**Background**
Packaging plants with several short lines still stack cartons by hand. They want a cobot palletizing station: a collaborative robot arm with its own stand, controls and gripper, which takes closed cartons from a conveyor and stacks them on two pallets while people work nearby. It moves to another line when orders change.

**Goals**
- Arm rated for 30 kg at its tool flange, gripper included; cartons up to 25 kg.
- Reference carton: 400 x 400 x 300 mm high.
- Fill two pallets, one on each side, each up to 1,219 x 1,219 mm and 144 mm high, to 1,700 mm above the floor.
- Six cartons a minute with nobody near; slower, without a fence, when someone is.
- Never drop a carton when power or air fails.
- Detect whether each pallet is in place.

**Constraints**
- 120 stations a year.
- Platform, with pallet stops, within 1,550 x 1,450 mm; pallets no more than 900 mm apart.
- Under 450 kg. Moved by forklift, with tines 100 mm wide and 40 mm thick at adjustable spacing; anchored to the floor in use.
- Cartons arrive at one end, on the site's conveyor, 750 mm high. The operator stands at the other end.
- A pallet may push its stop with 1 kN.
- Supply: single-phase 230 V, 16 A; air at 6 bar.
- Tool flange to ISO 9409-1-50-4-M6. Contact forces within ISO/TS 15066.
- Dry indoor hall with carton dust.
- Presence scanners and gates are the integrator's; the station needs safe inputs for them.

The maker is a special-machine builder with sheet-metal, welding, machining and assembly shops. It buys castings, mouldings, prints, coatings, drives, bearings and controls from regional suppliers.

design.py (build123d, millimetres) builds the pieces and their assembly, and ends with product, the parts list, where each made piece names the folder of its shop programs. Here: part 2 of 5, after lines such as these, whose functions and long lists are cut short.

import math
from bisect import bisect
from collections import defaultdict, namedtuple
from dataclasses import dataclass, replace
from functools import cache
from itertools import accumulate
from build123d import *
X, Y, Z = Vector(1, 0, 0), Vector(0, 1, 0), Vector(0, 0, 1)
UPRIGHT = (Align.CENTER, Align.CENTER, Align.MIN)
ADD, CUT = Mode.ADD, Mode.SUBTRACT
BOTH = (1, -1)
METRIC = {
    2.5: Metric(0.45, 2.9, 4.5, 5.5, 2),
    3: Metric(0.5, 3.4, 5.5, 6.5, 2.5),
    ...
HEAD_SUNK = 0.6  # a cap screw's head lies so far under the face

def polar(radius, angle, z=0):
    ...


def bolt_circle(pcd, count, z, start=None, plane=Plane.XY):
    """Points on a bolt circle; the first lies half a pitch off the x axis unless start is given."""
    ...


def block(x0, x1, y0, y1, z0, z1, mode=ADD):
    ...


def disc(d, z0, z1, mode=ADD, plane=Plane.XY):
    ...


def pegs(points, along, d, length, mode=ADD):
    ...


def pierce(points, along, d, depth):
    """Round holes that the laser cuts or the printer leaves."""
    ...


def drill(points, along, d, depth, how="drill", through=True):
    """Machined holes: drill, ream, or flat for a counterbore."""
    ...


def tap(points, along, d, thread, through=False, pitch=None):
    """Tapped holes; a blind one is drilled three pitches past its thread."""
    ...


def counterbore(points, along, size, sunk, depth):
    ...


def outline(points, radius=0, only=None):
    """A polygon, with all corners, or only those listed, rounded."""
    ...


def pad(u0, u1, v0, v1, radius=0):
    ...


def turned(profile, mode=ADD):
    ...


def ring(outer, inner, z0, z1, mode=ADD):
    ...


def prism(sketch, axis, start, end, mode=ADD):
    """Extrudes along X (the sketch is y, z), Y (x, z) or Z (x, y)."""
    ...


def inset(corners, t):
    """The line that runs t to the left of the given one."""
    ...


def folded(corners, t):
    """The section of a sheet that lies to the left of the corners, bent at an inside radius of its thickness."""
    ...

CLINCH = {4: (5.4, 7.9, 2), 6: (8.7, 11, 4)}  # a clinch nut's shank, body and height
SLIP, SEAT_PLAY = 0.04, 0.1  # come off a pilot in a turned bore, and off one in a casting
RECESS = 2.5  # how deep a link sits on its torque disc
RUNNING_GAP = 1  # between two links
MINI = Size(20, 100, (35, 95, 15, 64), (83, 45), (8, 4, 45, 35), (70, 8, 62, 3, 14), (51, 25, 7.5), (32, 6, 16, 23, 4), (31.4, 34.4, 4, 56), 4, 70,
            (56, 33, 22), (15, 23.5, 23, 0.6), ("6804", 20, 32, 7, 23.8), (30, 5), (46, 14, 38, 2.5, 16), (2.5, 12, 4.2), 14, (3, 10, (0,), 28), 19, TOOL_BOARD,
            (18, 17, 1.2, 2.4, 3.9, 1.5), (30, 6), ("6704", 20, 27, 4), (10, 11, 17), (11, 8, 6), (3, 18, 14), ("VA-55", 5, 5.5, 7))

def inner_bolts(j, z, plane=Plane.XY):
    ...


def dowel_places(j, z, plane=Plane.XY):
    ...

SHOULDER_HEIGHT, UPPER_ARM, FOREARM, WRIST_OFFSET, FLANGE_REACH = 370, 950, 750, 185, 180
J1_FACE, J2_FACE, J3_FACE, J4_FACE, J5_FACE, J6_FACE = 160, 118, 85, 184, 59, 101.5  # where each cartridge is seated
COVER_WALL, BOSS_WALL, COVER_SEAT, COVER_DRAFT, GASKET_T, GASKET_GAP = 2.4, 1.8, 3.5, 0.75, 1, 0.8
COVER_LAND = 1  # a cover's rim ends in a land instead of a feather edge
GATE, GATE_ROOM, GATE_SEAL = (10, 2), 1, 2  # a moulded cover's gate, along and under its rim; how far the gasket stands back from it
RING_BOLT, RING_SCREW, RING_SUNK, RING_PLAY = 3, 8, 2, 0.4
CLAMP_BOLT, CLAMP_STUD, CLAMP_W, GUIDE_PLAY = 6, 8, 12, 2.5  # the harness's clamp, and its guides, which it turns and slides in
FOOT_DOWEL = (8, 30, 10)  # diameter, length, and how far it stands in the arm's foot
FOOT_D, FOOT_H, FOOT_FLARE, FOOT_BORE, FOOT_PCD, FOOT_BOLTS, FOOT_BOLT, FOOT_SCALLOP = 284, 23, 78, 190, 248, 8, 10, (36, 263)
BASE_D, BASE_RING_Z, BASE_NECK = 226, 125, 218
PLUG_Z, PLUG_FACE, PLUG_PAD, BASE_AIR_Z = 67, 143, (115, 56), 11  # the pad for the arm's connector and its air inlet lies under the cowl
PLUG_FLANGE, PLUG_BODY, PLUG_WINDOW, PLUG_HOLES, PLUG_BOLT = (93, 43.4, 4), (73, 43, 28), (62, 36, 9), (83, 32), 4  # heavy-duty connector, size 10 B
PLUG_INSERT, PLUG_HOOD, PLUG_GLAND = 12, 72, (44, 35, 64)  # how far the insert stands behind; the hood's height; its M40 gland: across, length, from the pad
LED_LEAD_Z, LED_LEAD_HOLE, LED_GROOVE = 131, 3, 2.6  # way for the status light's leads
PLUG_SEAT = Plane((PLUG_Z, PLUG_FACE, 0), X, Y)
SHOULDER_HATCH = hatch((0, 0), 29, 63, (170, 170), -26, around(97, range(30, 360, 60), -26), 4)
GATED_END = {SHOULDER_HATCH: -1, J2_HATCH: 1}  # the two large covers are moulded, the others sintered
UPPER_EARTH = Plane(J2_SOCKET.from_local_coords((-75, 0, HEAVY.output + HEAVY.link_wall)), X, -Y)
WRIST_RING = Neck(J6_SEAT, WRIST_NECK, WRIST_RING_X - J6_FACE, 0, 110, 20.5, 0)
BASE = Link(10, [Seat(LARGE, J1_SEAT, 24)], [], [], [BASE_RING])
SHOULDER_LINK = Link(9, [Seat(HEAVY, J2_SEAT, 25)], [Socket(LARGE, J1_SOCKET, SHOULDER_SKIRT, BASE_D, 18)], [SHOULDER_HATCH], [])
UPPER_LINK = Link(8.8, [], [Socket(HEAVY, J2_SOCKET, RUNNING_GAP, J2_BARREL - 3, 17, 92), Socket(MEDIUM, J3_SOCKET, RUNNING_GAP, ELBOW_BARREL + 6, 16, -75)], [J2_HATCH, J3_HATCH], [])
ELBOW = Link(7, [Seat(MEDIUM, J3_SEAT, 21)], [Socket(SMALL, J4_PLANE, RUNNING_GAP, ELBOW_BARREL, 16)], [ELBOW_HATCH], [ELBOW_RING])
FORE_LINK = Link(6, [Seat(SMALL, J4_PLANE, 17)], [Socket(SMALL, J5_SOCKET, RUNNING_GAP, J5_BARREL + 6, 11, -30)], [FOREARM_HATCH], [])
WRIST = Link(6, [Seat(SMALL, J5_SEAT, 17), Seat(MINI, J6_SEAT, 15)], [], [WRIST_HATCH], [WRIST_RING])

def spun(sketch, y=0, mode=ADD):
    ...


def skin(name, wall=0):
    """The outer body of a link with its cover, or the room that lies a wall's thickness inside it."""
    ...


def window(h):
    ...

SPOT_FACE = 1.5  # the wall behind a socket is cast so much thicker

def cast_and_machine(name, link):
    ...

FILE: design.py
def foot_bolts(x, pcd=FOOT_PCD):
    return bolt_circle(pcd, FOOT_BOLTS, x, plane=Plane((0, 0, 0), Y, X))


def plug_screws(z):
    """In the plane of the base plug's pad, from its middle."""
    return [(u * PLUG_HOLES[0] / 2, v * PLUG_HOLES[1] / 2, z) for u in BOTH for v in BOTH]


def make_arm_base():
    (long, wide, corner), (union, pitch) = PLUG_WINDOW, PORT_THREADS["Air fitting"]
    with BuildPart() as base:
        cast_and_machine("base", BASE)
        spun(outline([(0, 0), (0, FOOT_BORE / 2 + 1), (1, FOOT_BORE / 2), (FOOT_H, FOOT_BORE / 2), (FOOT_H, 0)]), mode=CUT)
        drill(foot_bolts(0), X, METRIC[FOOT_BOLT].clear, FOOT_H)
        drill([(0, -FOOT_PCD / 2, 0)], X, FOOT_DOWEL[0] + SLIP, FOOT_DOWEL[2] + 1, "ream", False)
        drill(foot_bolts(BASE_RING_Z, FOOT_SCALLOP[1]), -X, FOOT_SCALLOP[0], BASE_RING_Z - FOOT_H, "flat")
        window_cut(Y, PLUG_Z, 0, long, wide, FOOT_BORE / 2, PLUG_FACE, corner)
        tap([PLUG_SEAT.from_local_coords(p) for p in plug_screws(0)], -Y, PLUG_BOLT, 10)
        drill([(BASE_AIR_Z, PLUG_FACE, 0)], -Y, union - pitch, PLUG_FACE - FOOT_BORE / 2 + 1.5)
        tap([(BASE_AIR_Z, PLUG_FACE, 0)], -Y, union, PORT_STUB + 2, pitch=pitch)
        drill([(LED_LEAD_Z, -BASE_NECK / 2, 0)], Y, LED_LEAD_HOLE, 8)
        drill([(J1_FACE, LED_GROOVE - BASE_NECK / 2 - 10, 0)], -X, 20, J1_FACE - LED_LEAD_Z + 4, "flat")
    return base.part


def make_shoulder():
    with BuildPart() as shoulder:
        cast_and_machine("shoulder", SHOULDER_LINK)
    return shoulder.part


def make_upper_arm():
    with BuildPart() as arm:
        cast_and_machine("upper arm", UPPER_LINK)
        drill([UPPER_EARTH.offset(2 * SPOT_FACE).origin], Y, UPPER_LINK.sockets[0].spot, 2 * SPOT_FACE, "flat")
        tap([UPPER_EARTH.origin], Y, EARTH_BOLT, 10)
    return arm.part


def make_elbow():
    with BuildPart() as elbow:
        cast_and_machine("elbow", ELBOW)
    return elbow.part


def make_forearm():
    with BuildPart() as arm:
        cast_and_machine("forearm", FORE_LINK)
    return arm.part


def make_wrist():
    with BuildPart() as wrist:
        cast_and_machine("wrist", WRIST)
    return wrist.part


def clamp_seat(socket):
    j = socket.size
    return socket.plane.shift_origin(socket.plane.from_local_coords((socket.clamp, 0, 0))).offset(j.output + j.link_wall + SPOT_FACE)


def make_harness_clamp(bore, high):
    """A ring that closes round the cables, on a pillar."""
    with BuildPart() as clamp:
        turned([(0, -CLAMP_STUD), (CLAMP_BOLT, -CLAMP_STUD, 0.6), (CLAMP_BOLT, 0), (CLAMP_W - 1, 0), (CLAMP_W - 1, high), (0, high)])
        pegs([(-CLAMP_W / 2, 0, high)], X, bore + 6, CLAMP_W)
        pierce([(-CLAMP_W / 2, 0, high)], X, bore, CLAMP_W)
    return clamp.part


def drafted(points, d, z0, mode):
    """Bosses or pockets that widen upward, for the mould."""
    with Locations(*[(u, v, z0) for u, v in points]):
        Cone(d / 2, d / 2 + 70 * math.tan(math.radians(COVER_DRAFT)), 70, align=UPRIGHT, mode=mode)


def cover_skin(name, h, wall=0):
    return skin(name, wall).transform_shape(h.plane.offset(GASKET_GAP).forward_transform)


@cache
def cover_rim(name, h):
    """The outline of a cover, on z = 0: its skin's section at the top of the land."""
    above = cover_skin(name, h).split(Plane.XY.offset(COVER_LAND), Keep.TOP)
    return Pos(0, 0, -COVER_LAND) * above.faces().filter_by(Plane.XY).sort_by(Axis.Z)[0]


def gate_at(name, h):
    """The end of a moulded cover's rim, under which the melt enters; x points outward."""
    box = cover_rim(name, h).bounding_box()
    return Plane((box.max.X if GATED_END[h] > 0 else box.min.X, 0, 0), X * GATED_END[h], Z)


def cover_room(name, h):
    with BuildPart() as room:
        add(cover_skin(name, h, COVER_WALL))
        split(bisect_by=Plane.XY.offset(-1), keep=Keep.TOP)
        drafted(h.screws, METRIC[h.bolt].counterbore + 2 * BOSS_WALL, -1, CUT)
        if h is SHOULDER_HATCH:  # its bosses are long, so their roots are round
            fillet([e for f in room.faces().filter_by(GeomType.CONE) for e in f.edges().filter_by(GeomType.BSPLINE)], COVER_WALL / 4)
        if h in GATED_END:  # the rim is wider here, so that it seals behind the gate
            gate = gate_at(name, h)
            split(bisect_by=Plane(gate.origin - gate.x_dir * (GATE[1] + GATE_ROOM + GATE_SEAL), z_dir=gate.x_dir + Z * math.tan(math.radians(COVER_DRAFT))), keep=Keep.BOTTOM)
    return room.part


def cover_dome(name, h):
    with BuildPart() as dome:
        add(cover_skin(name, h))
        split(bisect_by=Plane.XY.offset(COVER_LAND), keep=Keep.TOP)
        extrude(cover_rim(name, h), COVER_LAND, dir=Z)
        drafted(h.screws, METRIC[h.bolt].counterbore, COVER_SEAT, CUT)
        pierce([(u, v, 0) for u, v in h.screws], Z, METRIC[h.bolt].clear, COVER_SEAT)
    return dome.part


def make_cover(name, h):
    """The cap of a link's skin beyond a hatch; it stands on z = 0."""
    with BuildPart() as cover:
        add(cover_dome(name, h))
        add(cover_room(name, h), mode=CUT)
    return cover.part


def make_gasket(name, h):
    """Under a moulded cover it has a notch for what is left of the gate."""
    with BuildPart() as gasket:
        extrude(cover_rim(name, h), GASKET_T, dir=Z)
        extrude(window(h), GASKET_T, dir=Z, mode=CUT)
        pierce([(u, v, 0) for u, v in h.screws], Z, METRIC[h.bolt].clear, GASKET_T)
        if h in GATED_END:
            half, deep = GATE[0] / 2 + GATE_ROOM, GATE[1] + GATE_ROOM
            extrude(gate_at(name, h) * pad(-deep, deep, -half, half, GATE_ROOM), GASKET_T, dir=Z, mode=CUT)
    return gasket.part


def green_ring_profile(neck):
    bore, top = neck.d + RING_PLAY, neck.reach
    lip = [(neck.lip, top), (neck.lip, neck.end + 1.5), (bore, neck.end + 1.5)] if neck.lip else [(bore, top)]
    return [(bore, neck.start, 0.5), (neck.outer, neck.start, 1), (neck.outer, top, 1.5), *lip]


def make_green_ring(neck):
    with BuildPart() as band:
        turned(green_ring_profile(neck))
        for side in BOTH:
            counterbore([(0, side * neck.outer / 2, (neck.start + neck.end) / 2)], Y * -side, RING_BOLT, RING_SUNK, (neck.outer - neck.d) / 2)
    return band.part


# ---------------------------------------------------------------- flange and gripper
# The flange body lies in J6's frame; the gripper's pieces have z = 0 on the flange face.

FLANGE_FACE = FLANGE_REACH - J6_FACE
HOOD_D, HOOD_START, HOOD_END, HOOD_WAY = 110, WRIST_RING.reach + RUNNING_GAP, FLANGE_FACE - 8, 34
PORT_Z, PORT_WAY, PORT_SEAT, PORT_STUB = FLANGE_FACE - 20, 7, 53, 7
PORT_ANGLES = {"Tool socket": (180, 90), "Air fitting": (225,)}
PORT_THREADS = {"Tool socket": (10, 1), "Air fitting": (12, 1)}
UNION_NOSE, UNION_END, AIR_TUBE = 10.5, 19, (6, 4)  # the air fitting's inner collet
UNION_ROOM, AIR_WAY = 1, 8  # the room beyond that collet, and the tube's narrower way under the tool flange's seat
TOOL_D, TOOL_T, TOOL_PCD, TOOL_BOLT, TOOL_PILOT, TOOL_PIN = 63, 14, 50, 6, 31.5, 6  # ISO 9409-1-50-4-M6
ADAPTER_D, ADAPTER_T, ADAPTER_SPIGOT, ADAPTER_END, NECK_BOLT = 95, 16, 72, 30, 5
NECK_D, NECK_END, NECK_FLOOR = 86, 66, 6
MANIFOLD_ROWS = [(54, 140, 34), (64, 170, 32), (80, 196, 30), (96, 210, 27), (112, 214, 26), (128, 214, 26)]  # z, length, corner
MANIFOLD_W, MANIFOLD_WALL, MANIFOLD_END = 80, 2.5, 115
CUP_D, CUP_H, CUP_PITCH, CUP_THREAD = 52, 31, 55, (13.157, 1.337)  # G1/4
CUP_ROW = [(-136, 68), *((k * CUP_PITCH, 56) for k in (-1.5, -0.5, 0.5, 1.5)), (136, 68)]
CUPS = CUP_ROW + [(-x, -y) for x, y in CUP_ROW]
BULKHEAD_X, BULKHEAD_T, BULKHEAD_Z, BULKHEAD_WAY = (-CUP_PITCH, 0, CUP_PITCH), 2, 82, 16  # they keep the walls from caving in under vacuum
BRANCH_D, BRANCH_BORE, BRANCH_Z, BRANCH_BEND, BRANCH_END, BRANCH_ROOT = 19, 14, 111, 22, 154, (92, 16)
BRACE_Z, BRACE_T = 139, 3  # one flat grid ties the branches together
EJECTOR_Z, EJECTOR_FACE, EJECTOR_THREAD, END_PLUG_Z = 70, 45, (20, 1.5), 110
EJECTOR_HEAD, EJECTOR_STEM, EJECTOR_BORE, SILENCER = (34, 26), (14.9, 55), 9, (26, 30)  # across and long
NOSE_SEAT, NOSE_RING, NOSE_GROOVE = (18, 15, 14), (12, 1.5), (12.7, 2)  # the sleeve that the ejector's nose seals in, its O-ring and groove
NOSE_Y, DUCT_D = EJECTOR_FACE - EJECTOR_STEM[1], 30  # from there the exhaust duct crosses the vacuum room to the silencer
BUSHES = {"G1/4": (CUP_THREAD, 17, 10), "M20": (EJECTOR_THREAD, 24, 13)}  # thread, outside, length
EJECTOR_MOUTH, SILENCER_MOUTH = (Plane((0, side * EJECTOR_FACE, EJECTOR_Z), X, Y * side) for side in BOTH)
MANIFOLD_PORTS = [  # mouth, bush, depth of the way; the powder leaves at the two ends
    *[(Plane((*cup, BRANCH_END)), "G1/4", 15) for cup in CUPS], (EJECTOR_MOUTH, "M20", 16), (SILENCER_MOUTH, "M20", 16),
    *[(Plane((side * MANIFOLD_END, 0, END_PLUG_Z), z_dir=X * side), "M20", 25) for side in BOTH],
]
GRIPPER_TURN = 90  # its long side lies across the base


def flange_body_profile():
    j, recess = MINI, FLANGE_FACE - TOOL_T
    return [(j.skirt_d, HOOD_START, 0.5), (HOOD_D, HOOD_START, 0.5), (HOOD_D, HOOD_END, 5), (TOOL_D + SLIP, HOOD_END, 0.5), (TOOL_D + SLIP, recess), (HOOD_WAY, recess),
            (HOOD_WAY, j.output), (j.dish[3], j.output), (j.dish[3], j.output - RECESS, 0.3), (j.skirt_d, j.output - RECESS)]


def make_flange_body():
    j = MINI
    with BuildPart() as hood:
        turned(flange_body_profile())
        drill(inner_bolts(j, FLANGE_FACE - TOOL_T), -Z, METRIC[j.bolts[1]].clear, FLANGE_FACE - TOOL_T - j.output)
        drill(dowel_places(j, FLANGE_FACE - TOOL_T), -Z, j.dowel[0] + SLIP, FLANGE_FACE - TOOL_T - j.output, "ream")
        for name, (d, pitch) in PORT_THREADS.items():
            for angle in PORT_ANGLES[name]:
                inward, seat = polar(-1, angle), [polar(PORT_SEAT, angle, PORT_Z)]
                drill([polar(HOOD_D / 2, angle, PORT_Z)], inward, d + 4, HOOD_D / 2 - PORT_SEAT, "flat")
                drill(seat, inward, AIR_WAY if name == "Air fitting" else PORT_WAY, PORT_SEAT - HOOD_WAY / 2 + 1.5)
                if name == "Air fitting":
                    drill(seat, inward, d - pitch, UNION_END + UNION_ROOM, "flat")
                tap(seat, inward, d, PORT_STUB + 2, pitch=pitch)
    return hood.part


def tool_flange_profile():
    return [(0, -TOOL_T), (TOOL_D, -TOOL_T, 0.5), (TOOL_D, 0, 0.5), (TOOL_PILOT, 0, 0.5), (TOOL_PILOT, -6), (0, -6)]


TOOL_SCREW_SUNK = FLANGE_FACE - MINI.output - MINI.link_wall


def make_tool_flange():
    with BuildPart() as flange:
        turned(tool_flange_profile())
        counterbore(inner_bolts(MINI, 0), -Z, MINI.bolts[1], TOOL_SCREW_SUNK, TOOL_T)
        tap(bolt_circle(TOOL_PCD, 4, 0), -Z, TOOL_BOLT, TOOL_T, through=True)
        drill(bolt_circle(TOOL_PCD, 1, 0, 180), -Z, TOOL_PIN, TOOL_T, "ream")
        drill(dowel_places(MINI, 0), -Z, MINI.dowel[0] + 0.02, TOOL_T, "ream")  # J6's dowel passes the flange body and clocks it
    return flange.part


def gripper_adapter_profile():
    return [(20, -4), (TOOL_PILOT - SLIP, -4, 0.5), (TOOL_PILOT - SLIP, 0), (ADAPTER_D, 0, 1), (ADAPTER_D, ADAPTER_T, 1), (ADAPTER_SPIGOT, ADAPTER_T), (ADAPTER_SPIGOT, ADAPTER_END, 1), (20, ADAPTER_END)]


def neck_screws(d):
    return [(polar(d / 2, a, (ADAPTER_T + ADAPTER_END) / 2), polar(-1, a)) for a in range(20, 360, 90)]


ADAPTER_SCREW_Z = 10


def make_gripper_adapter():
    with BuildPart() as adapter:
        turned(gripper_adapter_profile())
        counterbore(bolt_circle(TOOL_PCD, 4, ADAPTER_END), -Z, TOOL_BOLT, ADAPTER_END - ADAPTER_SCREW_Z, ADAPTER_END)
        drill(bolt_circle(TOOL_PCD, 1, ADAPTER_END, 180), -Z, TOOL_PIN + 0.02, ADAPTER_END, "ream")
        for point, along in neck_screws(ADAPTER_SPIGOT):
            tap([point], along, NECK_BOLT, 10.5)
    return adapter.part


def branch(cup, d, end):
    """A tube from the manifold's middle out and down to one cup."""
    x, y = cup
    root = Vector(math.copysign(min(abs(x), BRANCH_ROOT[0]), x), math.copysign(BRANCH_ROOT[1], y), BRANCH_Z)
    with BuildLine() as line:
        FilletPolyline(root, (x, y, BRANCH_Z), (x, y, end), radius=BRANCH_BEND)
    with BuildSketch(Plane(root, z_dir=line.wire() % 0)) as bore:
        Circle(d / 2)
    return bore.sketch, line.wire()


def plenum(wall):
    """The manifold's body, or the room that lies a wall's thickness inside it."""
    top, under = MANIFOLD_ROWS[0][0] + wall, MANIFOLD_ROWS[-1][0] - wall
    with BuildPart() as body:
        for z, length, corner in MANIFOLD_ROWS:
            with BuildSketch(Plane.XY.offset(min(max(z + wall, top), under))):
                RectangleRounded(length - 2 * wall, MANIFOLD_W - 2 * wall, corner - wall)
        loft()
    return body.part


def make_gripper_manifold():
    with BuildPart() as room:
        add(plenum(MANIFOLD_WALL))
        disc(ADAPTER_SPIGOT - 2, ADAPTER_END + NECK_FLOOR, NECK_END)
        pegs([(0, EJECTOR_FACE, EJECTOR_Z)], -Y, DUCT_D, 15, CUT)
        pegs([(0, NOSE_Y + NOSE_SEAT[2], EJECTOR_Z)], -Y, DUCT_D, MANIFOLD_W, CUT)
        for x in BULKHEAD_X:
            block(x - BULKHEAD_T / 2, x + BULKHEAD_T / 2, -MANIFOLD_W, MANIFOLD_W, BULKHEAD_Z, BRANCH_END, CUT)
        pegs([(x - BULKHEAD_T, 0, END_PLUG_Z) for x in BULKHEAD_X], X, BULKHEAD_WAY, 2 * BULKHEAD_T)
    with BuildPart() as manifold:
        add(plenum(0))
        disc(NECK_D, ADAPTER_T, NECK_END)
        for side in BOTH:
            pegs([(side * MANIFOLD_END, 0, END_PLUG_Z)], X * -side, 30, 24)
        pegs([(0, EJECTOR_FACE, EJECTOR_Z)], -Y, DUCT_D, 2 * EJECTOR_FACE)
        for cup in CUPS:
            sweep(*branch(cup, BRANCH_D, BRANCH_END))
        pegs([(*cup, BRANCH_END) for cup in CUPS], -Z, BRANCH_D + 3, 12)
        with BuildSketch(Plane.XY.offset(BRACE_Z - BRACE_T)):
            Polygon(*CUPS[::-1], align=None)
            with GridLocations(CUP_PITCH, 34, 5, 3):
                RectangleRounded(40, 26, 10, mode=CUT)
        extrude(amount=BRACE_T)
        disc(ADAPTER_SPIGOT + 0.4, ADAPTER_T, ADAPTER_END + 1, CUT)
        add(room.part, mode=CUT)
        for cup in CUPS:
            sweep(*branch(cup, BRANCH_BORE, BRANCH_END - 15), mode=CUT)
        for point, along in neck_screws(NECK_D):
            pierce([point], along, METRIC[NECK_BOLT].clear, 8)
        for mouth, bush, deep in MANIFOLD_PORTS:
            (thread, _), outside, length = BUSHES[bush]
            disc(thread, -deep, 0, CUT, mouth)
            disc(outside + 0.2, -length, 0, CUT, mouth)
        pierce([(0, NOSE_Y, EJECTOR_Z)], Y, NOSE_SEAT[0] + 0.2, NOSE_SEAT[2])
        pierce([(0, NOSE_Y, EJECTOR_Z)], -Y, NOSE_SEAT[1], EJECTOR_FACE + NOSE_Y)
    return manifold.part


def make_suction_cup():
    with BuildPart() as cup:
        turned([(6, -8), (CUP_THREAD[0], -8), (CUP_THREAD[0], 0), (20, 0), (20, 5), (31, 7), (31, 10), (25, 13), (46, 17), (46, 20), (33, 23), (CUP_D, CUP_H - 1.5), (CUP_D, CUP_H),
                (CUP_D - 2, CUP_H), (27, 24), (40, 18.5), (19, 13), (6, 9)])
    return cup.part


NOSE_RING_Z = NOSE_SEAT[2] / 2 - EJECTOR_STEM[1]


def make_ejector():
    """It sucks through the ports in its stem and blows out of its nose; the valves and the switch are in its head."""
    (head, high), (stem, long), (root, wide) = EJECTOR_HEAD, EJECTOR_STEM, NOSE_GROOVE
    with BuildPart() as ejector:
        turned([(EJECTOR_BORE, -long), (stem, -long, 0.5), (stem, -12), (EJECTOR_THREAD[0], -12), (EJECTOR_THREAD[0], 0), (0, 0), (0, -18), (EJECTOR_BORE, -18)])
        prism(pad(-head / 2, head / 2, -head / 2, head / 2, 6), Z, 0, high)
        ring(stem + 1, root, NOSE_RING_Z - wide / 2, NOSE_RING_Z + wide / 2, CUT)
        pierce([(-stem, 0, z) for z in (-24, -34)], X, EJECTOR_BORE - 1, 2 * stem)
    return ejector.part


def make_nose_seat():
    outside, bore, long = NOSE_SEAT
    with BuildPart() as sleeve:
        turned([(bore, 0), (outside, 0, 0.3), (outside, long), (bore + 1.2, long), (bore, long - 2)])
    return sleeve.part

def make_silencer():
    """Open from end to end, so that dust from the cartons passes."""
    (across, long), bore = SILENCER, NOSE_SEAT[1] - 1
    with BuildPart() as silencer:
        turned([(bore, -10), (EJECTOR_THREAD[0], -10), (EJECTOR_THREAD[0], 0), (across, 0), (across, long, 2), (bore, long)])
    return silencer.part


def make_end_plug():
    with BuildPart() as plug:
        turned([(0, -10), (EJECTOR_THREAD[0], -10), (EJECTOR_THREAD[0], 0), (25, 0), (25, 4, 1), (0, 4)])
        with BuildSketch(Plane.XY.offset(4)):
            RegularPolygon(5, 6, major_radius=False)
        extrude(amount=-6, mode=CUT)
    return plug.part


def make_tool_socket():
    d = PORT_THREADS["Tool socket"][0]
    with BuildPart() as socket:
        turned([(5, -PORT_STUB), (d, -PORT_STUB), (d, 0), (d + 3.5, 0), (d + 3.5, 6), (12, 6), (12, 14, 1), (5, 14)])
    return socket.part


def make_air_union():
    """A collet and seal at each end, with a stop for each tube between them. In the one at the flange the inner collet swivels, and takes J6's turns."""
    d, (tube, way) = PORT_THREADS["Air fitting"][0], AIR_TUBE
    with BuildPart() as union:
        turned([(tube, -UNION_END), (UNION_NOSE, -UNION_END, 1), (UNION_NOSE, -PORT_STUB), (d, -PORT_STUB), (d, 0), (d + 3.5, 0), (d + 3.5, 6), (12, 6), (12, 14, 1), (tube, 14),
                (tube, 0), (way, 0), (way, 2 - PORT_STUB), (tube, 2 - PORT_STUB)])
    return union.part


def make_base_plug():
    """The housing on the arm, with its inserts and its lever."""
    (length, width, thick), (long, wide, high) = PLUG_FLANGE, PLUG_BODY
    with BuildPart() as plug:
        prism(pad(-length / 2, length / 2, -width / 2, width / 2, 3), Z, 0, thick)
        prism(pad(-long / 2, long / 2, -wide / 2, wide / 2, 5), Z, thick, high)
        prism(pad(2 - PLUG_WINDOW[0] / 2, PLUG_WINDOW[0] / 2 - 2, 1 - PLUG_WINDOW[1] / 2, PLUG_WINDOW[1] / 2 - 1, PLUG_WINDOW[2]), Z, -PLUG_INSERT, 0)
        for side in BOTH:
            prism(pad(-22, 22, high - 16, high + 12, 6), Y, side * wide / 2, side * (wide / 2 + 4))
        pierce(plug_screws(0), Z, METRIC[PLUG_BOLT].clear, thick)
    return plug.part


def make_plug_hood():
    """Its side entry points toward -x, down the column."""
    (long, wide, high), (across, stub, level) = PLUG_BODY, PLUG_GLAND
    with BuildPart() as hood:
        prism(pad(-long / 2, long / 2, -wide / 2, wide / 2, 5), Z, high, high + PLUG_HOOD)
        fillet(hood.edges().group_by(Axis.Z)[-1], 4)
        pegs([(5 - long / 2, 0, level)], -X, 40, 15)
        pegs([(-long / 2 - 8, 0, level)], -X, across, stub - 8)
    return hood.part


# ---------------------------------------------------------------- platform
# The column stands on the origin; +x is toward the operator.

BASE_END, BASE_SIDE, BASE_FLAT, BASE_TOP, SKIRT_KNEE, SKIRT_T = 675, 282, 200, 150, 100, 6
SKIRT_END = BASE_END - SKIRT_T
ARCH_FOOT, ARCH_SIDE, ARCH_TOP = 268, 200, 82
FOOT_BAR_T, FOOT_BAR_Y = 12, (264, 384)
RIB_T, RIB_X, RIB_WAYS, RIB_WAY_D, RIB_WAY_Z = 20, (-400, -85, 85, 400), (-120, 0, 120), 22, 113
ANCHOR_X, ANCHOR_Y, LEVEL_X, LEVEL_BOLT = 400, 333, 610, 12  # four M12 floor anchors are set on site, before the guides go on
SEAT_X, SEAT_Y, SEAT_T, SEAT_WAY = 100, 122, 18, 100
FACED = 2  # milled off the column's seat, foot and head after welding
COLUMN_BOLT, COLUMN_BOLTS = 12, [(x, side * 106) for x in (-72, -24, 24, 72) for side in BOTH]
COLUMN_DOWEL, SEAT_DOWELS, HEAD_DOWELS = (8, 30), [Vector(0, side * 106) for side in BOTH], [polar(75, a) for a in (45, 225)]
RAIL_X, RAIL_LENGTH, RAIL_W, RAIL_H, RAIL_PITCH, RAIL_BOLT, RAIL_SCREW_Z = 400, 530, 12, 30, 205, 5, 167
FRONT_WAY, REAR_WAY, PENDANT_WAY, WAY_D = (560, 60), (-560, 0), (655, -166), 60
GLAND_THREAD = (12, 1.5)
EARTH_BOLT, BASE_EARTH = 6, (520, 10)
BAR_W, BAR_T = 20, 10  # flat bar behind thin sheet that carries weight

GUIDE_OUT, GUIDE_TOP, GUIDE_LOW, GUIDE_T = 390, 90, 2, 3
GUIDE_END = BASE_END - GUIDE_T
GUIDE_BOLT, GUIDE_BOLT_X = 8, 445
GUIDE_POST_D, TAIL_T, ROOT_T, ROOT_BOLT_X = 30, 8, 8, -620
NOTCH_X, NOTCH_W, NOTCH_H = 275, 152, 20
SENSOR_X, SENSOR_Z, SENSOR_WINDOW = -522, 58, (24, 40)
STOP_FRONT, STOP_TIP, STOP_KNEE, STOP_NOSE, STOP_Z, STOP_BOLT, STOP_BOLT_Y, STOP_BOLT_PITCH = -605, 645, 590, -626, (7, 85), 8, 318, 34
STOP_MID = sum(STOP_Z) / 2

COLUMN_W, COLUMN_WALL, COLUMN_CORNER, MOUNT_Z, FLANGE_T, HEAD_D, HEAD_WAY = 180, 10, 20, 1120, 18, 250, 100
PLATE_D, PLATE_T, PLATE_SPIGOT, PLATE_RECESS, PLATE_BOLT = 270, 24, 4, 8, 10
PLATE_BOLTS = [polar(106, a + side * 11) for a in range(0, 360, 90) for side in BOTH]
COLUMN_Z = (BASE_TOP + SEAT_T + FLANGE_T, MOUNT_Z - PLATE_T - FLANGE_T)
COLUMN_WAYS, COLUMN_WAY_D = {"in": 430, "out": MOUNT_Z - 135, "valve": 820}, 44
COLLAR_W, COLLAR_T = 210, 6
SLEEVE_TOP, SLEEVE_DIP, SLEEVE_SCALLOP = 866, 844, (35, 68)  # the scallop's half width at its floor and at its top
SLEEVE_BOLT, SLEEVE_SCREW = 4, (-55, 790)
SHROUD_Z, SHROUD_TAB, SHROUD_BOLT = MOUNT_Z - 74, (90, 50, 3), 4
SHROUD_ROWS = [(SHROUD_Z, 187, 23.5), (SHROUD_Z + 12, 206, 48), (COLUMN_Z[1] - 2.5, HEAD_D - 2, 116)]  # z, across, corner
SHROUD_RIBS = (-36, 0, 36)
TIE_Z, TIE_H, TIE_Y, TIE_BOLT_Y = (490, 738), 30, 138, 125

SHEET, CABINET_SIDE, CABINET_TOP, CABINET_REAR, SLOPE_X, SLOPE_Z = 2, 145, 760, 104, 485, 570
INSIDE = CABINET_SIDE - SHEET
HOUSING_REAR, GROOVE_X, GROOVE_Y = -105, 18, 125
SPLICE_X, SPLICE_PITCH, SPLICE_RISE, SPLICE_T, HOUSING_BOLT = CABINET_REAR - 0.5, 28, 192, 5, 5
HOUSING_MID = (BASE_TOP + CABINET_TOP - SHEET) / 2
HOUSING_WAYS = [(0, 430, 44), (106, 430, 32), (106, 258, 28)]  # y, z, d
MAINS_D, MAINS_WAY = 8, (101, 286)  # the mains cable, and where it enters the housing
HOUSING_WINDOW = (698, 72, 44)  # middle, width, height
BACK_EARTH, FILLER_EARTH_X = (-114, 330), 52  # flush studs
PANEL = [(172, 213), (598, 213), (598, 551), (456, 693), (172, 693)]
PANEL_T, PANEL_LAP, PANEL_BOLT = 1.5, 20, 4
PANEL_EARTH = (520, 260)  # a flush stud
PANEL_SCREWS = [(182, 223), (588, 223), (588, 547), (452, 683), (182, 683)]
GRIP_AT, GRIP, VENT_AT, VENT = (386, 462), (110, 54, 20), (388, 312), (136, 26, 116, 50)  # face; depth; cut-out
PORT_PLATE, PORT_X, PORT_ZS = (36, 102), 619, (434, 482)
BUTTON_HOLE, BUTTON_THREAD = 22.3, (22, 1.5)
SLOPE = Plane((BASE_END, 0, SLOPE_Z), Y, (1, 0, 1))  # x across, y up the slope
SCREEN_AT, SCREEN, SCREEN_CUT = 110, (270, 198, 7), (254, 182, 32)
GLASS, GLASS_ROOM = (220, 128), 2.4
BUTTONS = {"Emergency stop": (108, 238), "Reset button": (52, 238)}
BARB = 0.6

DECK_TOP, DECK_FRONT, DECK_BOLT = 212, HOUSING_REAR - 1, 4
LEG_X, LEG_Y, LEG_D, LEG_PAD, LEG_PAD_T, LEG_BOLT = (-572, -288), 72, 12, 40, 3, 6
LEG_AT = [(x, side * LEG_Y) for x in LEG_X for side in BOTH]
DECK_WAYS, GROMMET_HOLE = [(-636, 98), (-636, 72)], 16
REAR_T, REAR_FLANGE, REAR_SCREWS = 2, 24, [(-660, side * 128) for side in BOTH]
INLETS, INLET, INLET_Z, INLET_PITCH = {"Mains inlet": 96, "Signal connector": 22, "Safeguard connector": -84}, (70, 36, 44, 26), 181, 58
INLET_BOLT, AIR_INLET_Y, INLET_EARTH = 4, -31, (-133, 192)
INLET_PORT, PORT_PITCH, SOCKET_THREAD = (15, 3), 20, (12, 1, 7)  # a port's bore and its floor behind the panel; the M12 sockets' thread and its length

BOX_X, BOX_Y, BOX_Z, BOX_BOLT = (-610, -205), 115, (380, 725), 4  # the arm controller
SINK_Y, SINK_T, FIN_T, FINS, SINK_Z = -98, 10, 12, 10, (386, 723)
POST, POST_RISE = 15, (420, 560, 690)
FAN_AT, FAN, FAN_T, FAN_PITCH = (-385, 555), 120, 25, 105
BOX_SOCKETS = [(52, z) for z in (540, 590, 640)] + [(y, 408) for y in (-60, -20, 20, 60)]
SOCKET_PLATE, SOCKET_PLATE_SCREWS = (15, 94, 510, 670), [(y, z) for y in (24, 85) for z in (520, 660)]
BOX_GRIP_Z, BOX_GRIP = 698, (132, 26, 16)
CORNER_STRIP, CORNER_FINS = 32, (1, 7)  # it is screwed to the tips of these fins
BOX_WAYS, BOX_EARTH = [(0, 430, 44), (72, 430, 32)], (-385, 96)
HOOD_EARTH, SINK_EARTH = (-250, 555), (-240, 448)
RESISTOR = (-570, -430, 448, 44, 22)  # ends, middle, width, height
AMPLIFIER = (-560, -260, 490, 690, 62)
BOX_UNITS = {"Controller power supply": (-540, -420, -5, 75, 110), "Main and safety boards": (-400, -240, 22, 52, 190)}

PLATE_Y, PLATE_X, PLATE_TOP, MOUNTING_T = -40, (160, 600), CABINET_TOP - SHEET - BAR_T, 3  # the cabinet's mounting plate
PLATE_FLANGE, PLATE_EDGE, PLATE_KNEE, PLATE_NECK = 36, 24, 560, (470, 690)  # its corner clears the touchscreen
PLATE_SCREWS, PLATE_TIE_Y, MOUNTING_BOLT = [(x, PLATE_Y - 22) for x in (200, 340, 480)], PLATE_Y - 17, 6
EARTH_STUD, WASHER_T, LUG_T, EARTH_LUGS = (520, 220), 0.7, 1, {4: (8, 4.3), 6: (11, 6.4)}  # the toothed washer's outside and bore
DIN_Z, DIN_X, DIN_H, DIN_W, DIN_BOLT = (290, 450, 605), (180, 480), 7.5, 35, 4  # EN 60715 TS35
DUCT_Z, DUCT_W, DUCT_H, DUCT_PITCH = (365, 520), 25, 45, 15
DIN_UNITS = {  # rail, middle, width, height, depth
    "Terminal block": (0, 330, 240, 50, 42), "PLC": (1, 270, 130, 100, 70), "Safety relay": (1, 375, 23, 100, 105), "Ethernet switch": (1, 435, 45, 100, 80),
    "Power supply": (2, 240, 60, 120, 105), "Control breaker": (2, 330, 36, 85, 70), "Main breaker": (2, 390, 36, 85, 70),
}

MAST_X, MAST_W, MAST_WALL, MAST_TOP = 425, 40, 4, 1150
MAST_FOOT, MAST_FOOT_TOP, MAST_CAP, MAST_FOOT_SIDE = (365, 465), 878, 30, 54
MAST_BOLT, MAST_BOLT_X, MAST_BOLT_Y, MAST_WAY, MAST_FLOOR_T = 6, (388, 444), 32, 32, 6
MAST_BOLTS, MAST_WAY_X = [(x, side * MAST_BOLT_Y) for x in MAST_BOLT_X for side in BOTH], sum(MAST_BOLT_X) / 2
MAST_EARTH_Y, BAR_EARTH_Y = 40, 110
MAST_COLLAR, MAST_COVER_BOLT = (50, 4), 3
MAST_COVER_SCREWS = [(386, 18), (448, 18), (443, 100), (402, 100)]  # x, and up the cheek
ISOLATOR, ISOLATOR_CUT, ISOLATOR_RISE = 64, 40, 62
LAMP_D, LAMP_Z, LAMP_BASE, LAMP_TIER, LAMP_SOCKET = 56, 1174, 45, 42, 16
PENDANT, PENDANT_TILT = (176, 252, 42), 19
CRADLE = Plane((556, 0, 892), Y, (math.cos(math.radians(PENDANT_TILT)), 0, math.sin(math.radians(PENDANT_TILT))))  # x across, y up, z toward the operator
CRADLE_T, CRADLE_H, CRADLE_BOLT, CRADLE_SCREWS = 4, 225, 4, [(side * 68, v) for side in BOTH for v in (95, 175)]
ARM_RISE, ARM_BOLT, ARM_SCREWS = (78, 192), 4, (955, 1025)

COWL_SIDE, COWL_FRONT, COWL_TOP, COWL_KNEE, COWL_FOOT, COWL_CLEAR, COWL_BOLT = 75, 295, MOUNT_Z + 122, MOUNT_Z - 70, MOUNT_Z - 240, 126, 6
COWL_SCREWS = [(side * 22, COWL_FOOT - 20) for side in BOTH]
COWL_BLOCK, COWL_BLOCK_Z = (25, 20), MOUNT_Z - 98  # it holds the cowl's upper end
VALVE_BOX, VALVE_BOX_SCREWS, VALVE_SCREWS = (-140, 75, 769, 990), [(side * 45, 1006) for side in BOTH], [(side * 24, 905) for side in BOTH]
COLUMN_FACE = COLUMN_W / 2

SKIRT_LINE = [(BASE_SIDE, FOOT_BAR_T), (BASE_SIDE, SKIRT_KNEE), (BASE_FLAT, BASE_TOP), (-BASE_FLAT, BASE_TOP), (-BASE_SIDE, SKIRT_KNEE), (-BASE_SIDE, FOOT_BAR_T)]


def window_cut(axis, u, v, w, h, start, end, radius=0):
    prism(pad(u - w / 2, u + w / 2, v - h / 2, v + h / 2, radius), axis, start, end, CUT)


def make_base_skirt():
    with BuildPart() as skirt:
        prism(folded(SKIRT_LINE, SKIRT_T), X, -SKIRT_END, SKIRT_END)
        pierce([(x, y, BASE_TOP) for x, y in (FRONT_WAY, REAR_WAY, (0, 0))], -Z, WAY_D, SKIRT_T)
        tap([(*PENDANT_WAY, BASE_TOP)], -Z, GLAND_THREAD[0], SKIRT_T, True, GLAND_THREAD[1])
        for side in BOTH:
            tap([(SENSOR_X, side * BASE_SIDE, SENSOR_Z)], Y * -side, GLAND_THREAD[0], SKIRT_T, True, GLAND_THREAD[1])
        tap([(*BASE_EARTH, BASE_TOP)], -Z, EARTH_BOLT, SKIRT_T, True)
        tap([(x, y, BASE_TOP) for x, y in PLATE_SCREWS], -Z, MOUNTING_BOLT, SKIRT_T, True)
    return skirt.part


def make_end_plate():
    corners = [(BASE_SIDE, 0), *SKIRT_LINE[1:5], (-BASE_SIDE, 0), (-ARCH_FOOT, 0), (-ARCH_SIDE, ARCH_TOP), (ARCH_SIDE, ARCH_TOP), (ARCH_FOOT, 0)]
    with BuildPart() as plate:
        prism(outline(corners, 2 * SKIRT_T, [1, 2, 3, 4, 7, 8]), X, 0, SKIRT_T)
    return plate.part


def make_cross_rib():
    foot = FOOT_BAR_Y[0] - 6
    corners = inset(SKIRT_LINE, SKIRT_T) + [(-foot, FOOT_BAR_T), (-ARCH_SIDE, ARCH_TOP), (ARCH_SIDE, ARCH_TOP), (foot, FOOT_BAR_T)]
    with BuildPart() as rib:
        prism(outline(corners, 10, [1, 2, 3, 4, 7, 8]), X, -RIB_T / 2, RIB_T / 2)
        pierce([(-RIB_T / 2, y, RIB_WAY_Z) for y in RIB_WAYS], X, RIB_WAY_D, RIB_T)
    return rib.part


def sensor_screws(side):
    return [(side * SENSOR_X + step * 10, 352) for step in BOTH]


def make_foot_bar():
    with BuildPart() as bar:
        block(-SKIRT_END, SKIRT_END, *FOOT_BAR_Y, 0, FOOT_BAR_T)
        pierce([(side * ANCHOR_X, ANCHOR_Y, 0) for side in BOTH], Z, 13.5, FOOT_BAR_T)
        tap([(side * LEVEL_X, ANCHOR_Y, FOOT_BAR_T) for side in BOTH], -Z, LEVEL_BOLT, FOOT_BAR_T, True)
        tap([(x, y, FOOT_BAR_T) for side in BOTH for x, y in sensor_screws(side)], -Z, 4, FOOT_BAR_T, True)
    return bar.part


def make_cover_rail():
    with BuildPart() as rail:
        block(-RAIL_LENGTH / 2, RAIL_LENGTH / 2, INSIDE - RAIL_W, INSIDE, BASE_TOP, BASE_TOP + RAIL_H)
        tap([(k * RAIL_PITCH, INSIDE, RAIL_SCREW_Z) for k in (-1, 0, 1)], -Y, RAIL_BOLT, RAIL_W, True)
    return rail.part


def make_column_seat():
    with BuildPart() as seat:
        prism(pad(-SEAT_X, SEAT_X, -SEAT_Y, SEAT_Y, 10), Z, 0, SEAT_T)
        disc(SEAT_WAY, 0, SEAT_T, CUT)
        tap([(x, y, SEAT_T) for x, y in COLUMN_BOLTS], -Z, COLUMN_BOLT, SEAT_T, True)
        drill([p + Z * SEAT_T for p in SEAT_DOWELS], -Z, COLUMN_DOWEL[0], SEAT_T, "ream")
    return seat.part


def make_guide(side):
    """The guide on the +y side has two notches in its lower edge."""
    line = [(side * GUIDE_OUT, GUIDE_LOW), (side * GUIDE_OUT, GUIDE_TOP), (side * BASE_SIDE, GUIDE_TOP), (side * BASE_SIDE, FOOT_BAR_T + 6)]
    with BuildPart() as guide:
        prism(folded(line[::side], GUIDE_T), X, -GUIDE_END, GUIDE_END)
        pierce([(end * GUIDE_BOLT_X, side * ANCHOR_Y, GUIDE_TOP) for end in BOTH], -Z, METRIC[GUIDE_BOLT].clear + 1, GUIDE_T)
        window_cut(Y, SENSOR_X, SENSOR_Z, *SENSOR_WINDOW, side * (GUIDE_OUT - GUIDE_T), side * GUIDE_OUT, 3)
        window_cut(Y, SENSOR_X, 0, SENSOR_WINDOW[0], 2 * SENSOR_Z + SENSOR_WINDOW[0], side * BASE_SIDE, side * (BASE_SIDE + GUIDE_T), 6)  # it lifts off over the sensor's gland
        for end in BOTH if side > 0 else ():
            window_cut(Y, end * NOTCH_X, 0, NOTCH_W, 2 * NOTCH_H, GUIDE_OUT - GUIDE_T, GUIDE_OUT, 4)
        pierce(root_screws(side * BASE_SIDE), Y * side, METRIC[STOP_BOLT].clear + 1, GUIDE_OUT - BASE_SIDE)  # the inner two are for the key
    return guide.part


def make_guide_post():
    high = GUIDE_TOP - GUIDE_T - FOOT_BAR_T
    with BuildPart() as post:
        disc(GUIDE_POST_D, 0, high)
        tap([(0, 0, high)], -Z, GUIDE_BOLT, 2 * GUIDE_BOLT)
    return post.part


def root_screws(y):
    return [(ROOT_BOLT_X, y, z) for _, z in stop_screws()]


def stop_screws():
    return [(STOP_BOLT_Y, STOP_MID + step * STOP_BOLT_PITCH / 2) for step in BOTH]


def make_guide_cap(tapped):
    thick = TAIL_T if tapped else GUIDE_T
    with BuildPart() as cap:
        prism(pad(BASE_SIDE, GUIDE_OUT, GUIDE_LOW, GUIDE_TOP, 2 * GUIDE_T), X, -thick, 0)
        if tapped:
            tap([(-thick, y, z) for y, z in stop_screws()], X, STOP_BOLT, thick, True)
    return cap.part


STOP_BACK = -GUIDE_END - TAIL_T - GUIDE_T
STOP_LINE = [(STOP_FRONT, STOP_TIP), (STOP_NOSE, STOP_TIP), (STOP_BACK, STOP_KNEE), (STOP_BACK, BASE_SIDE + 3)]


def make_stop_strap():
    with BuildPart() as strap:
        prism(folded(STOP_LINE, GUIDE_T), Z, *STOP_Z)
        pierce([(STOP_BACK, y, z) for y, z in stop_screws()], X, METRIC[STOP_BOLT].clear, GUIDE_T)
    return strap.part


def make_stop_channel():
    inner = inset(STOP_LINE, GUIDE_T)
    back = inner[-1][0]
    with BuildPart() as channel:
        prism(folded([(back, STOP_Z[0]), (STOP_FRONT, STOP_Z[0]), (STOP_FRONT, STOP_Z[1]), (back, STOP_Z[1])], GUIDE_T), Y, GUIDE_OUT + 1, inner[0][1])
        prism(outline([(inner[1][0] + 0.6, inner[1][1]), (back, inner[2][1] - 0.6), (back, inner[1][1])]), Z, *STOP_Z, CUT)
    return channel.part


def make_stop_root():
    """Closes the stop against the guide's side, where two screws take a pallet's knock."""
    wall = GUIDE_T + 0.1
    with BuildPart() as root:
        prism(pad(STOP_BACK + wall, STOP_FRONT - wall, STOP_Z[0] + wall, STOP_Z[1] - wall, 4), Y, GUIDE_OUT, GUIDE_OUT + ROOT_T)
        tap(root_screws(GUIDE_OUT), Y, STOP_BOLT, ROOT_T, True)
    return root.part


def make_sensor_bracket():
    y = sensor_screws(1)[0][1]
    with BuildPart() as bracket:
        prism(folded([(y - 9, FOOT_BAR_T), (y + 14, FOOT_BAR_T), (y + 14, SENSOR_Z + 18)], SHEET), X, -18, 18)
        pierce([(x - SENSOR_X, y, FOOT_BAR_T) for x, y in sensor_screws(1)], Z, METRIC[4].clear, SHEET)
        pierce([(0, y + 14, SENSOR_Z)], -Y, 18.4, SHEET)
    return bracket.part


def make_pallet_sensor():
    with BuildPart() as sensor:
        turned([(0, -36), (12, -36), (12, -26), (18, -26), (18, 0), (23, 0), (23, 5), (19, 5), (19, 16, 1), (0, 16)])
    return sensor.part


def column_section(grow=0):
    return pad(-COLUMN_FACE - grow, COLUMN_FACE + grow, -COLUMN_FACE - grow, COLUMN_FACE + grow, COLUMN_CORNER + grow)


def shroud_screws():
    return [(side * 28, SHROUD_Z - SHROUD_TAB[1] + 14) for side in BOTH]


def sleeve_screw(y):
    return SLEEVE_SCREW[0], y, SLEEVE_SCREW[1]


def make_column_tube():
    with BuildPart() as tube:
        prism(column_section(), Z, *COLUMN_Z)
        prism(column_section(-COLUMN_WALL), Z, *COLUMN_Z, CUT)
        drill([(-COLUMN_FACE, 0, COLUMN_WAYS["in"])], X, COLUMN_WAY_D, COLUMN_WALL)
        drill([(-COLUMN_FACE, 0, COLUMN_WAYS["valve"])], X, COLUMN_WAY_D, COLUMN_WALL)
        drill([(COLUMN_FACE, 0, COLUMN_WAYS["out"])], -X, COLUMN_WAY_D, COLUMN_WALL)
        tap([(COLUMN_FACE, y, z) for y, z in COWL_SCREWS], -X, COWL_BOLT, COLUMN_WALL, True)
        tap([(-COLUMN_FACE, y, z) for y, z in VALVE_BOX_SCREWS + VALVE_SCREWS], X, 4, COLUMN_WALL, True)
        for side in BOTH:
            tap([(x, side * COLUMN_FACE, z) for x, z in shroud_screws()], Y * -side, SHROUD_BOLT, COLUMN_WALL, True)
            tap([sleeve_screw(side * COLUMN_FACE)], Y * -side, SLEEVE_BOLT, COLUMN_WALL, True)
    return tube.part


def make_column_foot():
    """Its milled face is the upper one here."""
    with BuildPart() as foot:
        prism(pad(-SEAT_X, SEAT_X, -SEAT_Y, SEAT_Y, 10), Z, 0, FLANGE_T)
        disc(SEAT_WAY, 0, FLANGE_T, CUT)
        drill([(x, y, FLANGE_T) for x, y in COLUMN_BOLTS], -Z, METRIC[COLUMN_BOLT].clear, FLANGE_T)
        drill([p + Z * FLANGE_T for p in SEAT_DOWELS], -Z, COLUMN_DOWEL[0] + SLIP, FLANGE_T, "ream")
    return foot.part


def make_column_head():
    with BuildPart() as head:
        ring(HEAD_D, HEAD_WAY, 0, FLANGE_T)
        tap([p + Z * FLANGE_T for p in PLATE_BOLTS], -Z, PLATE_BOLT, FLANGE_T, True)
        drill([p + Z * FLANGE_T for p in HEAD_DOWELS], -Z, COLUMN_DOWEL[0], FLANGE_T, "ream")
    return head.part


def make_column_collar():
    with BuildPart() as collar:
        prism(pad(-COLLAR_W / 2, COLLAR_W / 2, -COLLAR_W / 2, COLLAR_W / 2, 12), Z, 0, COLLAR_T)
        prism(column_section(0.1), Z, 0, COLLAR_T, CUT)
    return collar.part


def scallop():
    """The dip in the top edge of each of the sleeve's faces."""
    low, high = SLEEVE_SCALLOP
    return outline([(-high, SLEEVE_TOP), (-low, SLEEVE_DIP), (low, SLEEVE_DIP), (high, SLEEVE_TOP)], 40, [1, 2])


def make_column_sleeve():
    """Wraps the column above the cabinet. It is open toward the valve box, and its ends stay straight so that it slides on"""
    low, half = CABINET_TOP + COLLAR_T, COLUMN_FACE + SHEET
    with BuildPart() as sleeve:
        prism(outline([(-COLUMN_FACE, -half), (half, -half), (half, half), (-COLUMN_FACE, half)], COLUMN_CORNER + SHEET, [1, 2]), Z, low, SLEEVE_TOP)
        prism(outline([(-half, -COLUMN_FACE), (COLUMN_FACE, -COLUMN_FACE), (COLUMN_FACE, COLUMN_FACE), (-half, COLUMN_FACE)], COLUMN_CORNER, [1, 2]), Z, low, SLEEVE_TOP, CUT)
        prism(scallop(), X, 0, half, CUT)
        prism(scallop(), Y, -half, half, CUT)
        pierce([sleeve_screw(-half)], Y, METRIC[SLEEVE_BOLT].clear, 2 * half)
    return sleeve.part


def make_housing_top():
    with BuildPart() as top:
        block(HOUSING_REAR, CABINET_REAR - 1, -CABINET_SIDE, CABINET_SIDE, -SHEET, 0)
        prism(column_section(4), Z, -SHEET, 0, CUT)
        for side in BOTH:
            block(-GROOVE_X, GROOVE_X, side * GROOVE_Y, side * CABINET_SIDE, -SHEET, 0, CUT)
    return top.part


TIE_T = -HOUSING_REAR - SHEET - COLUMN_FACE


def make_column_tie():
    with BuildPart() as tie:
        block(-COLUMN_FACE - TIE_T, -COLUMN_FACE, -TIE_Y, TIE_Y, -TIE_H / 2, TIE_H / 2)
        tap([(-COLUMN_FACE - TIE_T, side * TIE_BOLT_Y, 0) for side in BOTH], X, HOUSING_BOLT, TIE_T, True)
    return tie.part


def arm_plate_profile():
    return [(HEAD_WAY, -PLATE_T, 1), (PLATE_D, -PLATE_T, 1), (PLATE_D, 0, 1), (FOOT_BORE - 0.1, 0), (FOOT_BORE - 0.1, PLATE_SPIGOT, 1), (FOOT_BORE - 14, PLATE_SPIGOT), (FOOT_BORE - 14, -PLATE_RECESS), (HEAD_WAY, -PLATE_RECESS, 1)]


def make_arm_plate():
    with BuildPart() as plate:
        turned(arm_plate_profile())
        counterbore(PLATE_BOLTS, -Z, PLATE_BOLT, PLATE_BOLT + HEAD_SUNK, PLATE_T)
        tap(bolt_circle(FOOT_PCD, FOOT_BOLTS, 0), -Z, FOOT_BOLT, PLATE_T, True)
        drill([p - Z * PLATE_T for p in HEAD_DOWELS], Z, COLUMN_DOWEL[0] + SLIP, PLATE_T - PLATE_RECESS, "ream")
        drill([(-FOOT_PCD / 2, 0, 0)], -Z, FOOT_DOWEL[0], FOOT_DOWEL[1] - FOOT_DOWEL[2] + 1, "ream", False)
    return plate.part


def flare(wall):
    halves = [(z, side / 2 - wall, corner - wall) for z, side, corner in SHROUD_ROWS]
    sections = [Pos(0, 0, z) * pad(-half, half, -half, half, corner) for z, half, corner in halves]
    loft(sections)
    extrude(sections[-1], 2, dir=Z)


def make_column_shroud():
    """One half of the flare from the square column to its round head."""
    width, drop, thick = SHROUD_TAB
    with BuildPart() as hollow:
        flare(thick)
        prism(column_section(1.5), Z, SHROUD_Z, SHROUD_ROWS[1][0])
        for x in SHROUD_RIBS:
            block(x - thick / 2, x + thick / 2, COLUMN_FACE, HEAD_D, SHROUD_Z, COLUMN_Z[1], CUT)
    with BuildPart() as shroud:
        flare(0)
        add(hollow.part, mode=CUT)
        split(bisect_by=Plane((0, 0.3, 0), X, Y), keep=Keep.TOP)
        prism(pad(-width / 2, width / 2, SHROUD_Z - drop, SHROUD_Z + 14, 8), Y, COLUMN_FACE, COLUMN_FACE + thick)
        pierce([(x, COLUMN_FACE, z) for x, z in shroud_screws()], Y, METRIC[SHROUD_BOLT].clear, thick)
    return shroud.part


COWL_LINE = [(COLUMN_FACE + SHEET, COWL_FOOT - 34), (COLUMN_FACE + SHEET, COWL_FOOT), (COWL_FRONT, COWL_KNEE), (COWL_FRONT, COWL_TOP), (COWL_CLEAR - 8, COWL_TOP)]


def make_cowl_wrap():
    with BuildPart() as wrap:
        prism(folded(COWL_LINE, SHEET), Y, SHEET - COWL_SIDE, COWL_SIDE - SHEET)
        for side in BOTH:  # its tab lies in the sleeve's scallop
            corners = [(SLEEVE_SCALLOP[0] - 3, COWL_LINE[0][1]), (COWL_SIDE, COWL_LINE[0][1]), (COWL_SIDE, COWL_FOOT - 6)]
            prism(outline([(side * y, z) for y, z in corners]), X, COLUMN_FACE, COLUMN_FACE + SHEET, CUT)
        pierce([(COLUMN_FACE, y, z) for y, z in COWL_SCREWS], X, METRIC[COWL_BOLT].clear, SHEET)
    return wrap.part


def make_cowl_cheek():
    corners = [(COLUMN_FACE + 0.5, COWL_FOOT - 1), *COWL_LINE[2:4], (COWL_CLEAR - 26, COWL_TOP), (COWL_CLEAR - 26, MOUNT_Z + 85), (COWL_CLEAR, MOUNT_Z + 35), (COWL_CLEAR, SHROUD_Z + 20), (COLUMN_FACE + 0.5, SHROUD_Z - 14)]
    with BuildPart() as cheek:
        prism(outline(corners, 2 * SHEET, [1, 2, 4, 5, 6]), Y, 0, SHEET)
        pierce([cheek_screw(0)], Y, METRIC[COWL_BOLT].clear + 0.4, SHEET)
    return cheek.part


def cheek_screw(y):
    return COLUMN_FACE + COWL_BLOCK[0] / 2, y, COWL_BLOCK_Z


def make_cowl_block():
    (deep, high), half = COWL_BLOCK, COWL_SIDE - SHEET - 0.3
    with BuildPart() as bar:
        block(COLUMN_FACE, COLUMN_FACE + deep, -half, half, COWL_BLOCK_Z - high / 2, COWL_BLOCK_Z + high / 2)
        for side in BOTH:
            tap([cheek_screw(side * half)], Y * -side, COWL_BOLT, 2 * COWL_BOLT)
    return bar.part


def make_valve_box():
    back, side, low, high = VALVE_BOX
    with BuildPart() as box:
        prism(folded([(-COLUMN_FACE - SHEET, high + 28), (-COLUMN_FACE - SHEET, high), (back, high), (back, low)], SHEET), Y, 5 - side, side - 5)
        prism(folded([(-COLUMN_FACE - 1, side), (back, side), (back, -side), (-COLUMN_FACE - 1, -side)], SHEET), Z, low, high - 5)
        pierce([(-COLUMN_FACE, y, z) for y, z in VALVE_BOX_SCREWS], -X, METRIC[4].clear, SHEET)
    return box.part


def make_air_valve():
    with BuildPart() as valve:
        block(-34, 0, -32, 32, -22, 22)
        block(-30, -4, -14, 14, 22, 60)
        pegs([(-17, side * 12, -22) for side in BOTH], -Z, 12, 12)
        pierce([(0, y, 0) for y, _ in VALVE_SCREWS], -X, METRIC[4].clear, 34)
    return valve.part


def make_housing_back():
    half = [(-GROOVE_X, CABINET_SIDE), (HOUSING_REAR, CABINET_SIDE)]
    with BuildPart() as back:
        prism(folded(half + [(x, -y) for x, y in half[::-1]], SHEET), Z, BASE_TOP + 0.5, CABINET_TOP - SHEET - 0.5)
        block(HOUSING_REAR, HOUSING_REAR + 2 * SHEET + 1, -CABINET_SIDE, CABINET_SIDE, BASE_TOP, BASE_TOP + RAIL_H + 2, CUT)  # clears the cover rails
        pierce([(HOUSING_REAR, side * TIE_BOLT_Y, z) for side in BOTH for z in TIE_Z], X, METRIC[HOUSING_BOLT].clear, SHEET)
        for y, z, d in HOUSING_WAYS:
            pierce([(HOUSING_REAR, y, z)], X, d, SHEET)
        pierce([(HOUSING_REAR, *MAINS_WAY)], X, GROMMET_HOLE, SHEET)
        window_cut(X, 0, *HOUSING_WINDOW, HOUSING_REAR, HOUSING_REAR + SHEET, 4)
        pierce([(HOUSING_REAR, *BACK_EARTH)], X, EARTH_BOLT, SHEET)
    return back.part


def splice_screws(step):
    return [(SPLICE_X + step * SPLICE_PITCH / 2, HOUSING_MID + k * SPLICE_RISE) for k in BOTH]


def make_housing_filler():
    line = [(CABINET_REAR - 1, CABINET_SIDE), (GROOVE_X, CABINET_SIDE), (GROOVE_X, GROOVE_Y), (-GROOVE_X, GROOVE_Y), (-GROOVE_X, INSIDE - 0.5)]
    with BuildPart() as filler:
        prism(folded(line, SHEET), Z, BASE_TOP + 0.5, CABINET_TOP - SHEET - 0.5)
        pierce([(x, CABINET_SIDE, z) for x, z in splice_screws(-1)], -Y, METRIC[HOUSING_BOLT].clear, SHEET)
        pierce([(FILLER_EARTH_X, CABINET_SIDE, HOUSING_MID)], -Y, EARTH_BOLT, SHEET)
    return filler.part


def make_splice_strip():
    with BuildPart() as strip:
        prism(pad(SPLICE_X - 26, SPLICE_X + 26, HOUSING_MID - SPLICE_RISE - 20, HOUSING_MID + SPLICE_RISE + 20, 4), Y, INSIDE - SPLICE_T, INSIDE)
        tap([(x, INSIDE, z) for step in BOTH for x, z in splice_screws(step)], -Y, HOUSING_BOLT, SPLICE_T, True)
    return strip.part


CABINET_LINE = [(BASE_END, BASE_TOP), (BASE_END, SLOPE_Z), (SLOPE_X, CABINET_TOP), (CABINET_REAR, CABINET_TOP)]


def make_cabinet_wrap():
    with BuildPart() as wrap:
        prism(folded(CABINET_LINE, SHEET), Y, -INSIDE, INSIDE)
        extrude(SLOPE * pad(-SCREEN_CUT[0] / 2, SCREEN_CUT[0] / 2, SCREEN_AT - SCREEN_CUT[1] / 2, SCREEN_AT + SCREEN_CUT[1] / 2), SHEET, dir=-SLOPE.z_dir, mode=CUT)
        pierce([SLOPE.from_local_coords(at) for at in BUTTONS.values()], -SLOPE.z_dir, BUTTON_HOLE, SHEET)
        pierce([(x, y, CABINET_TOP) for x, y in MAST_BOLTS], -Z, METRIC[MAST_BOLT].clear, SHEET)
        pierce([(MAST_WAY_X, 0, CABINET_TOP)], -Z, MAST_WAY, SHEET)
        pierce([(MAST_WAY_X, MAST_EARTH_Y, CABINET_TOP)], -Z, 18, SHEET)
    return wrap.part


def rail_screws(end):
    return [(end * RAIL_X + k * RAIL_PITCH, RAIL_SCREW_Z) for k in ((-1, 0, 1) if end > 0 else BOTH)]


def make_cabinet_side(ports):
    with BuildPart() as side:
        prism(outline(CABINET_LINE + [(CABINET_REAR, BASE_TOP)], 2 * SHEET, [1, 2]), Y, 0, SHEET)
        prism(outline(inset(PANEL[-1:] + PANEL + PANEL[:1], PANEL_LAP)[1:-1], 10), Y, 0, SHEET, CUT)
        pierce([(x, 0, z) for x, z in rail_screws(1) + splice_screws(1)], Y, METRIC[RAIL_BOLT].clear, SHEET)
        if ports:
            pierce([(PORT_X, 0, z) for z in PORT_ZS], Y, BUTTON_HOLE, SHEET)
        pierce([(x, 0, z) for x, z in PANEL_SCREWS], Y, CLINCH[PANEL_BOLT][0], SHEET)
    return side.part

def make_red_panel():
    with BuildPart() as panel:
        prism(outline(PANEL, 3), Y, 0, PANEL_T)
        pierce([(x, 0, z) for x, z in PANEL_SCREWS], Y, METRIC[PANEL_BOLT].clear, PANEL_T)
        pierce([(PANEL_EARTH[0], 0, PANEL_EARTH[1])], Y, EARTH_BOLT, PANEL_T)
        window_cut(Y, *GRIP_AT, GRIP[0] - 8, GRIP[1] - 8, 0, PANEL_T)
        window_cut(Y, *VENT_AT, VENT[2], VENT[2], 0, PANEL_T)
    return panel.part


def snap_body(w, h, depth, sheet, ramp=8):
    """What passes through a cut-out of w by h, with a barb behind the sheet on two sides."""
    block(0.2 - w / 2, w / 2 - 0.2, 0.2 - h / 2, h / 2 - 0.2, -depth, 0)
    for side in BOTH:
        prism(outline([(side * (w / 2 - 1), -sheet), (side * (w / 2 + BARB), -sheet), (side * (w / 2 - 1), -sheet - ramp)]), Y, -h / 5, h / 5)


def make_recessed_grip(w, h, depth, sheet):
    with BuildPart() as grip:
        prism(pad(-w / 2, w / 2, -h / 2, h / 2, 3), Z, 0, 2)
        snap_body(w - 8, h - 8, depth, sheet)
        prism(pad(6 - w / 2, w / 2 - 6, 6 - h / 2, h / 2 - 6, 3), Z, 2 - depth, 2, CUT)
    return grip.part


def make_filter_vent(fan):
    face, thick, cut, depth = VENT
    with BuildPart() as vent:
        prism(pad(-face / 2, face / 2, -face / 2, face / 2, 5), Z, 0, thick)
        fillet(vent.edges().group_by(Axis.Z)[-1], 3)
        snap_body(cut, cut, depth if fan else 14, PANEL_T)
        block(2 - cut / 2, cut / 2 - 2, 2 - cut / 2, cut / 2 - 2, -depth, thick - 3, CUT)
        block(2 - cut / 2, cut / 2 - 2, -face / 2, 0, 3, thick - 3, CUT)  # the hood is open below
        if fan:
            disc(44, -depth, 20 - depth)
            block(1 - cut / 2, cut / 2 - 1, -4, 4, -depth, 4 - depth)
    return vent.part
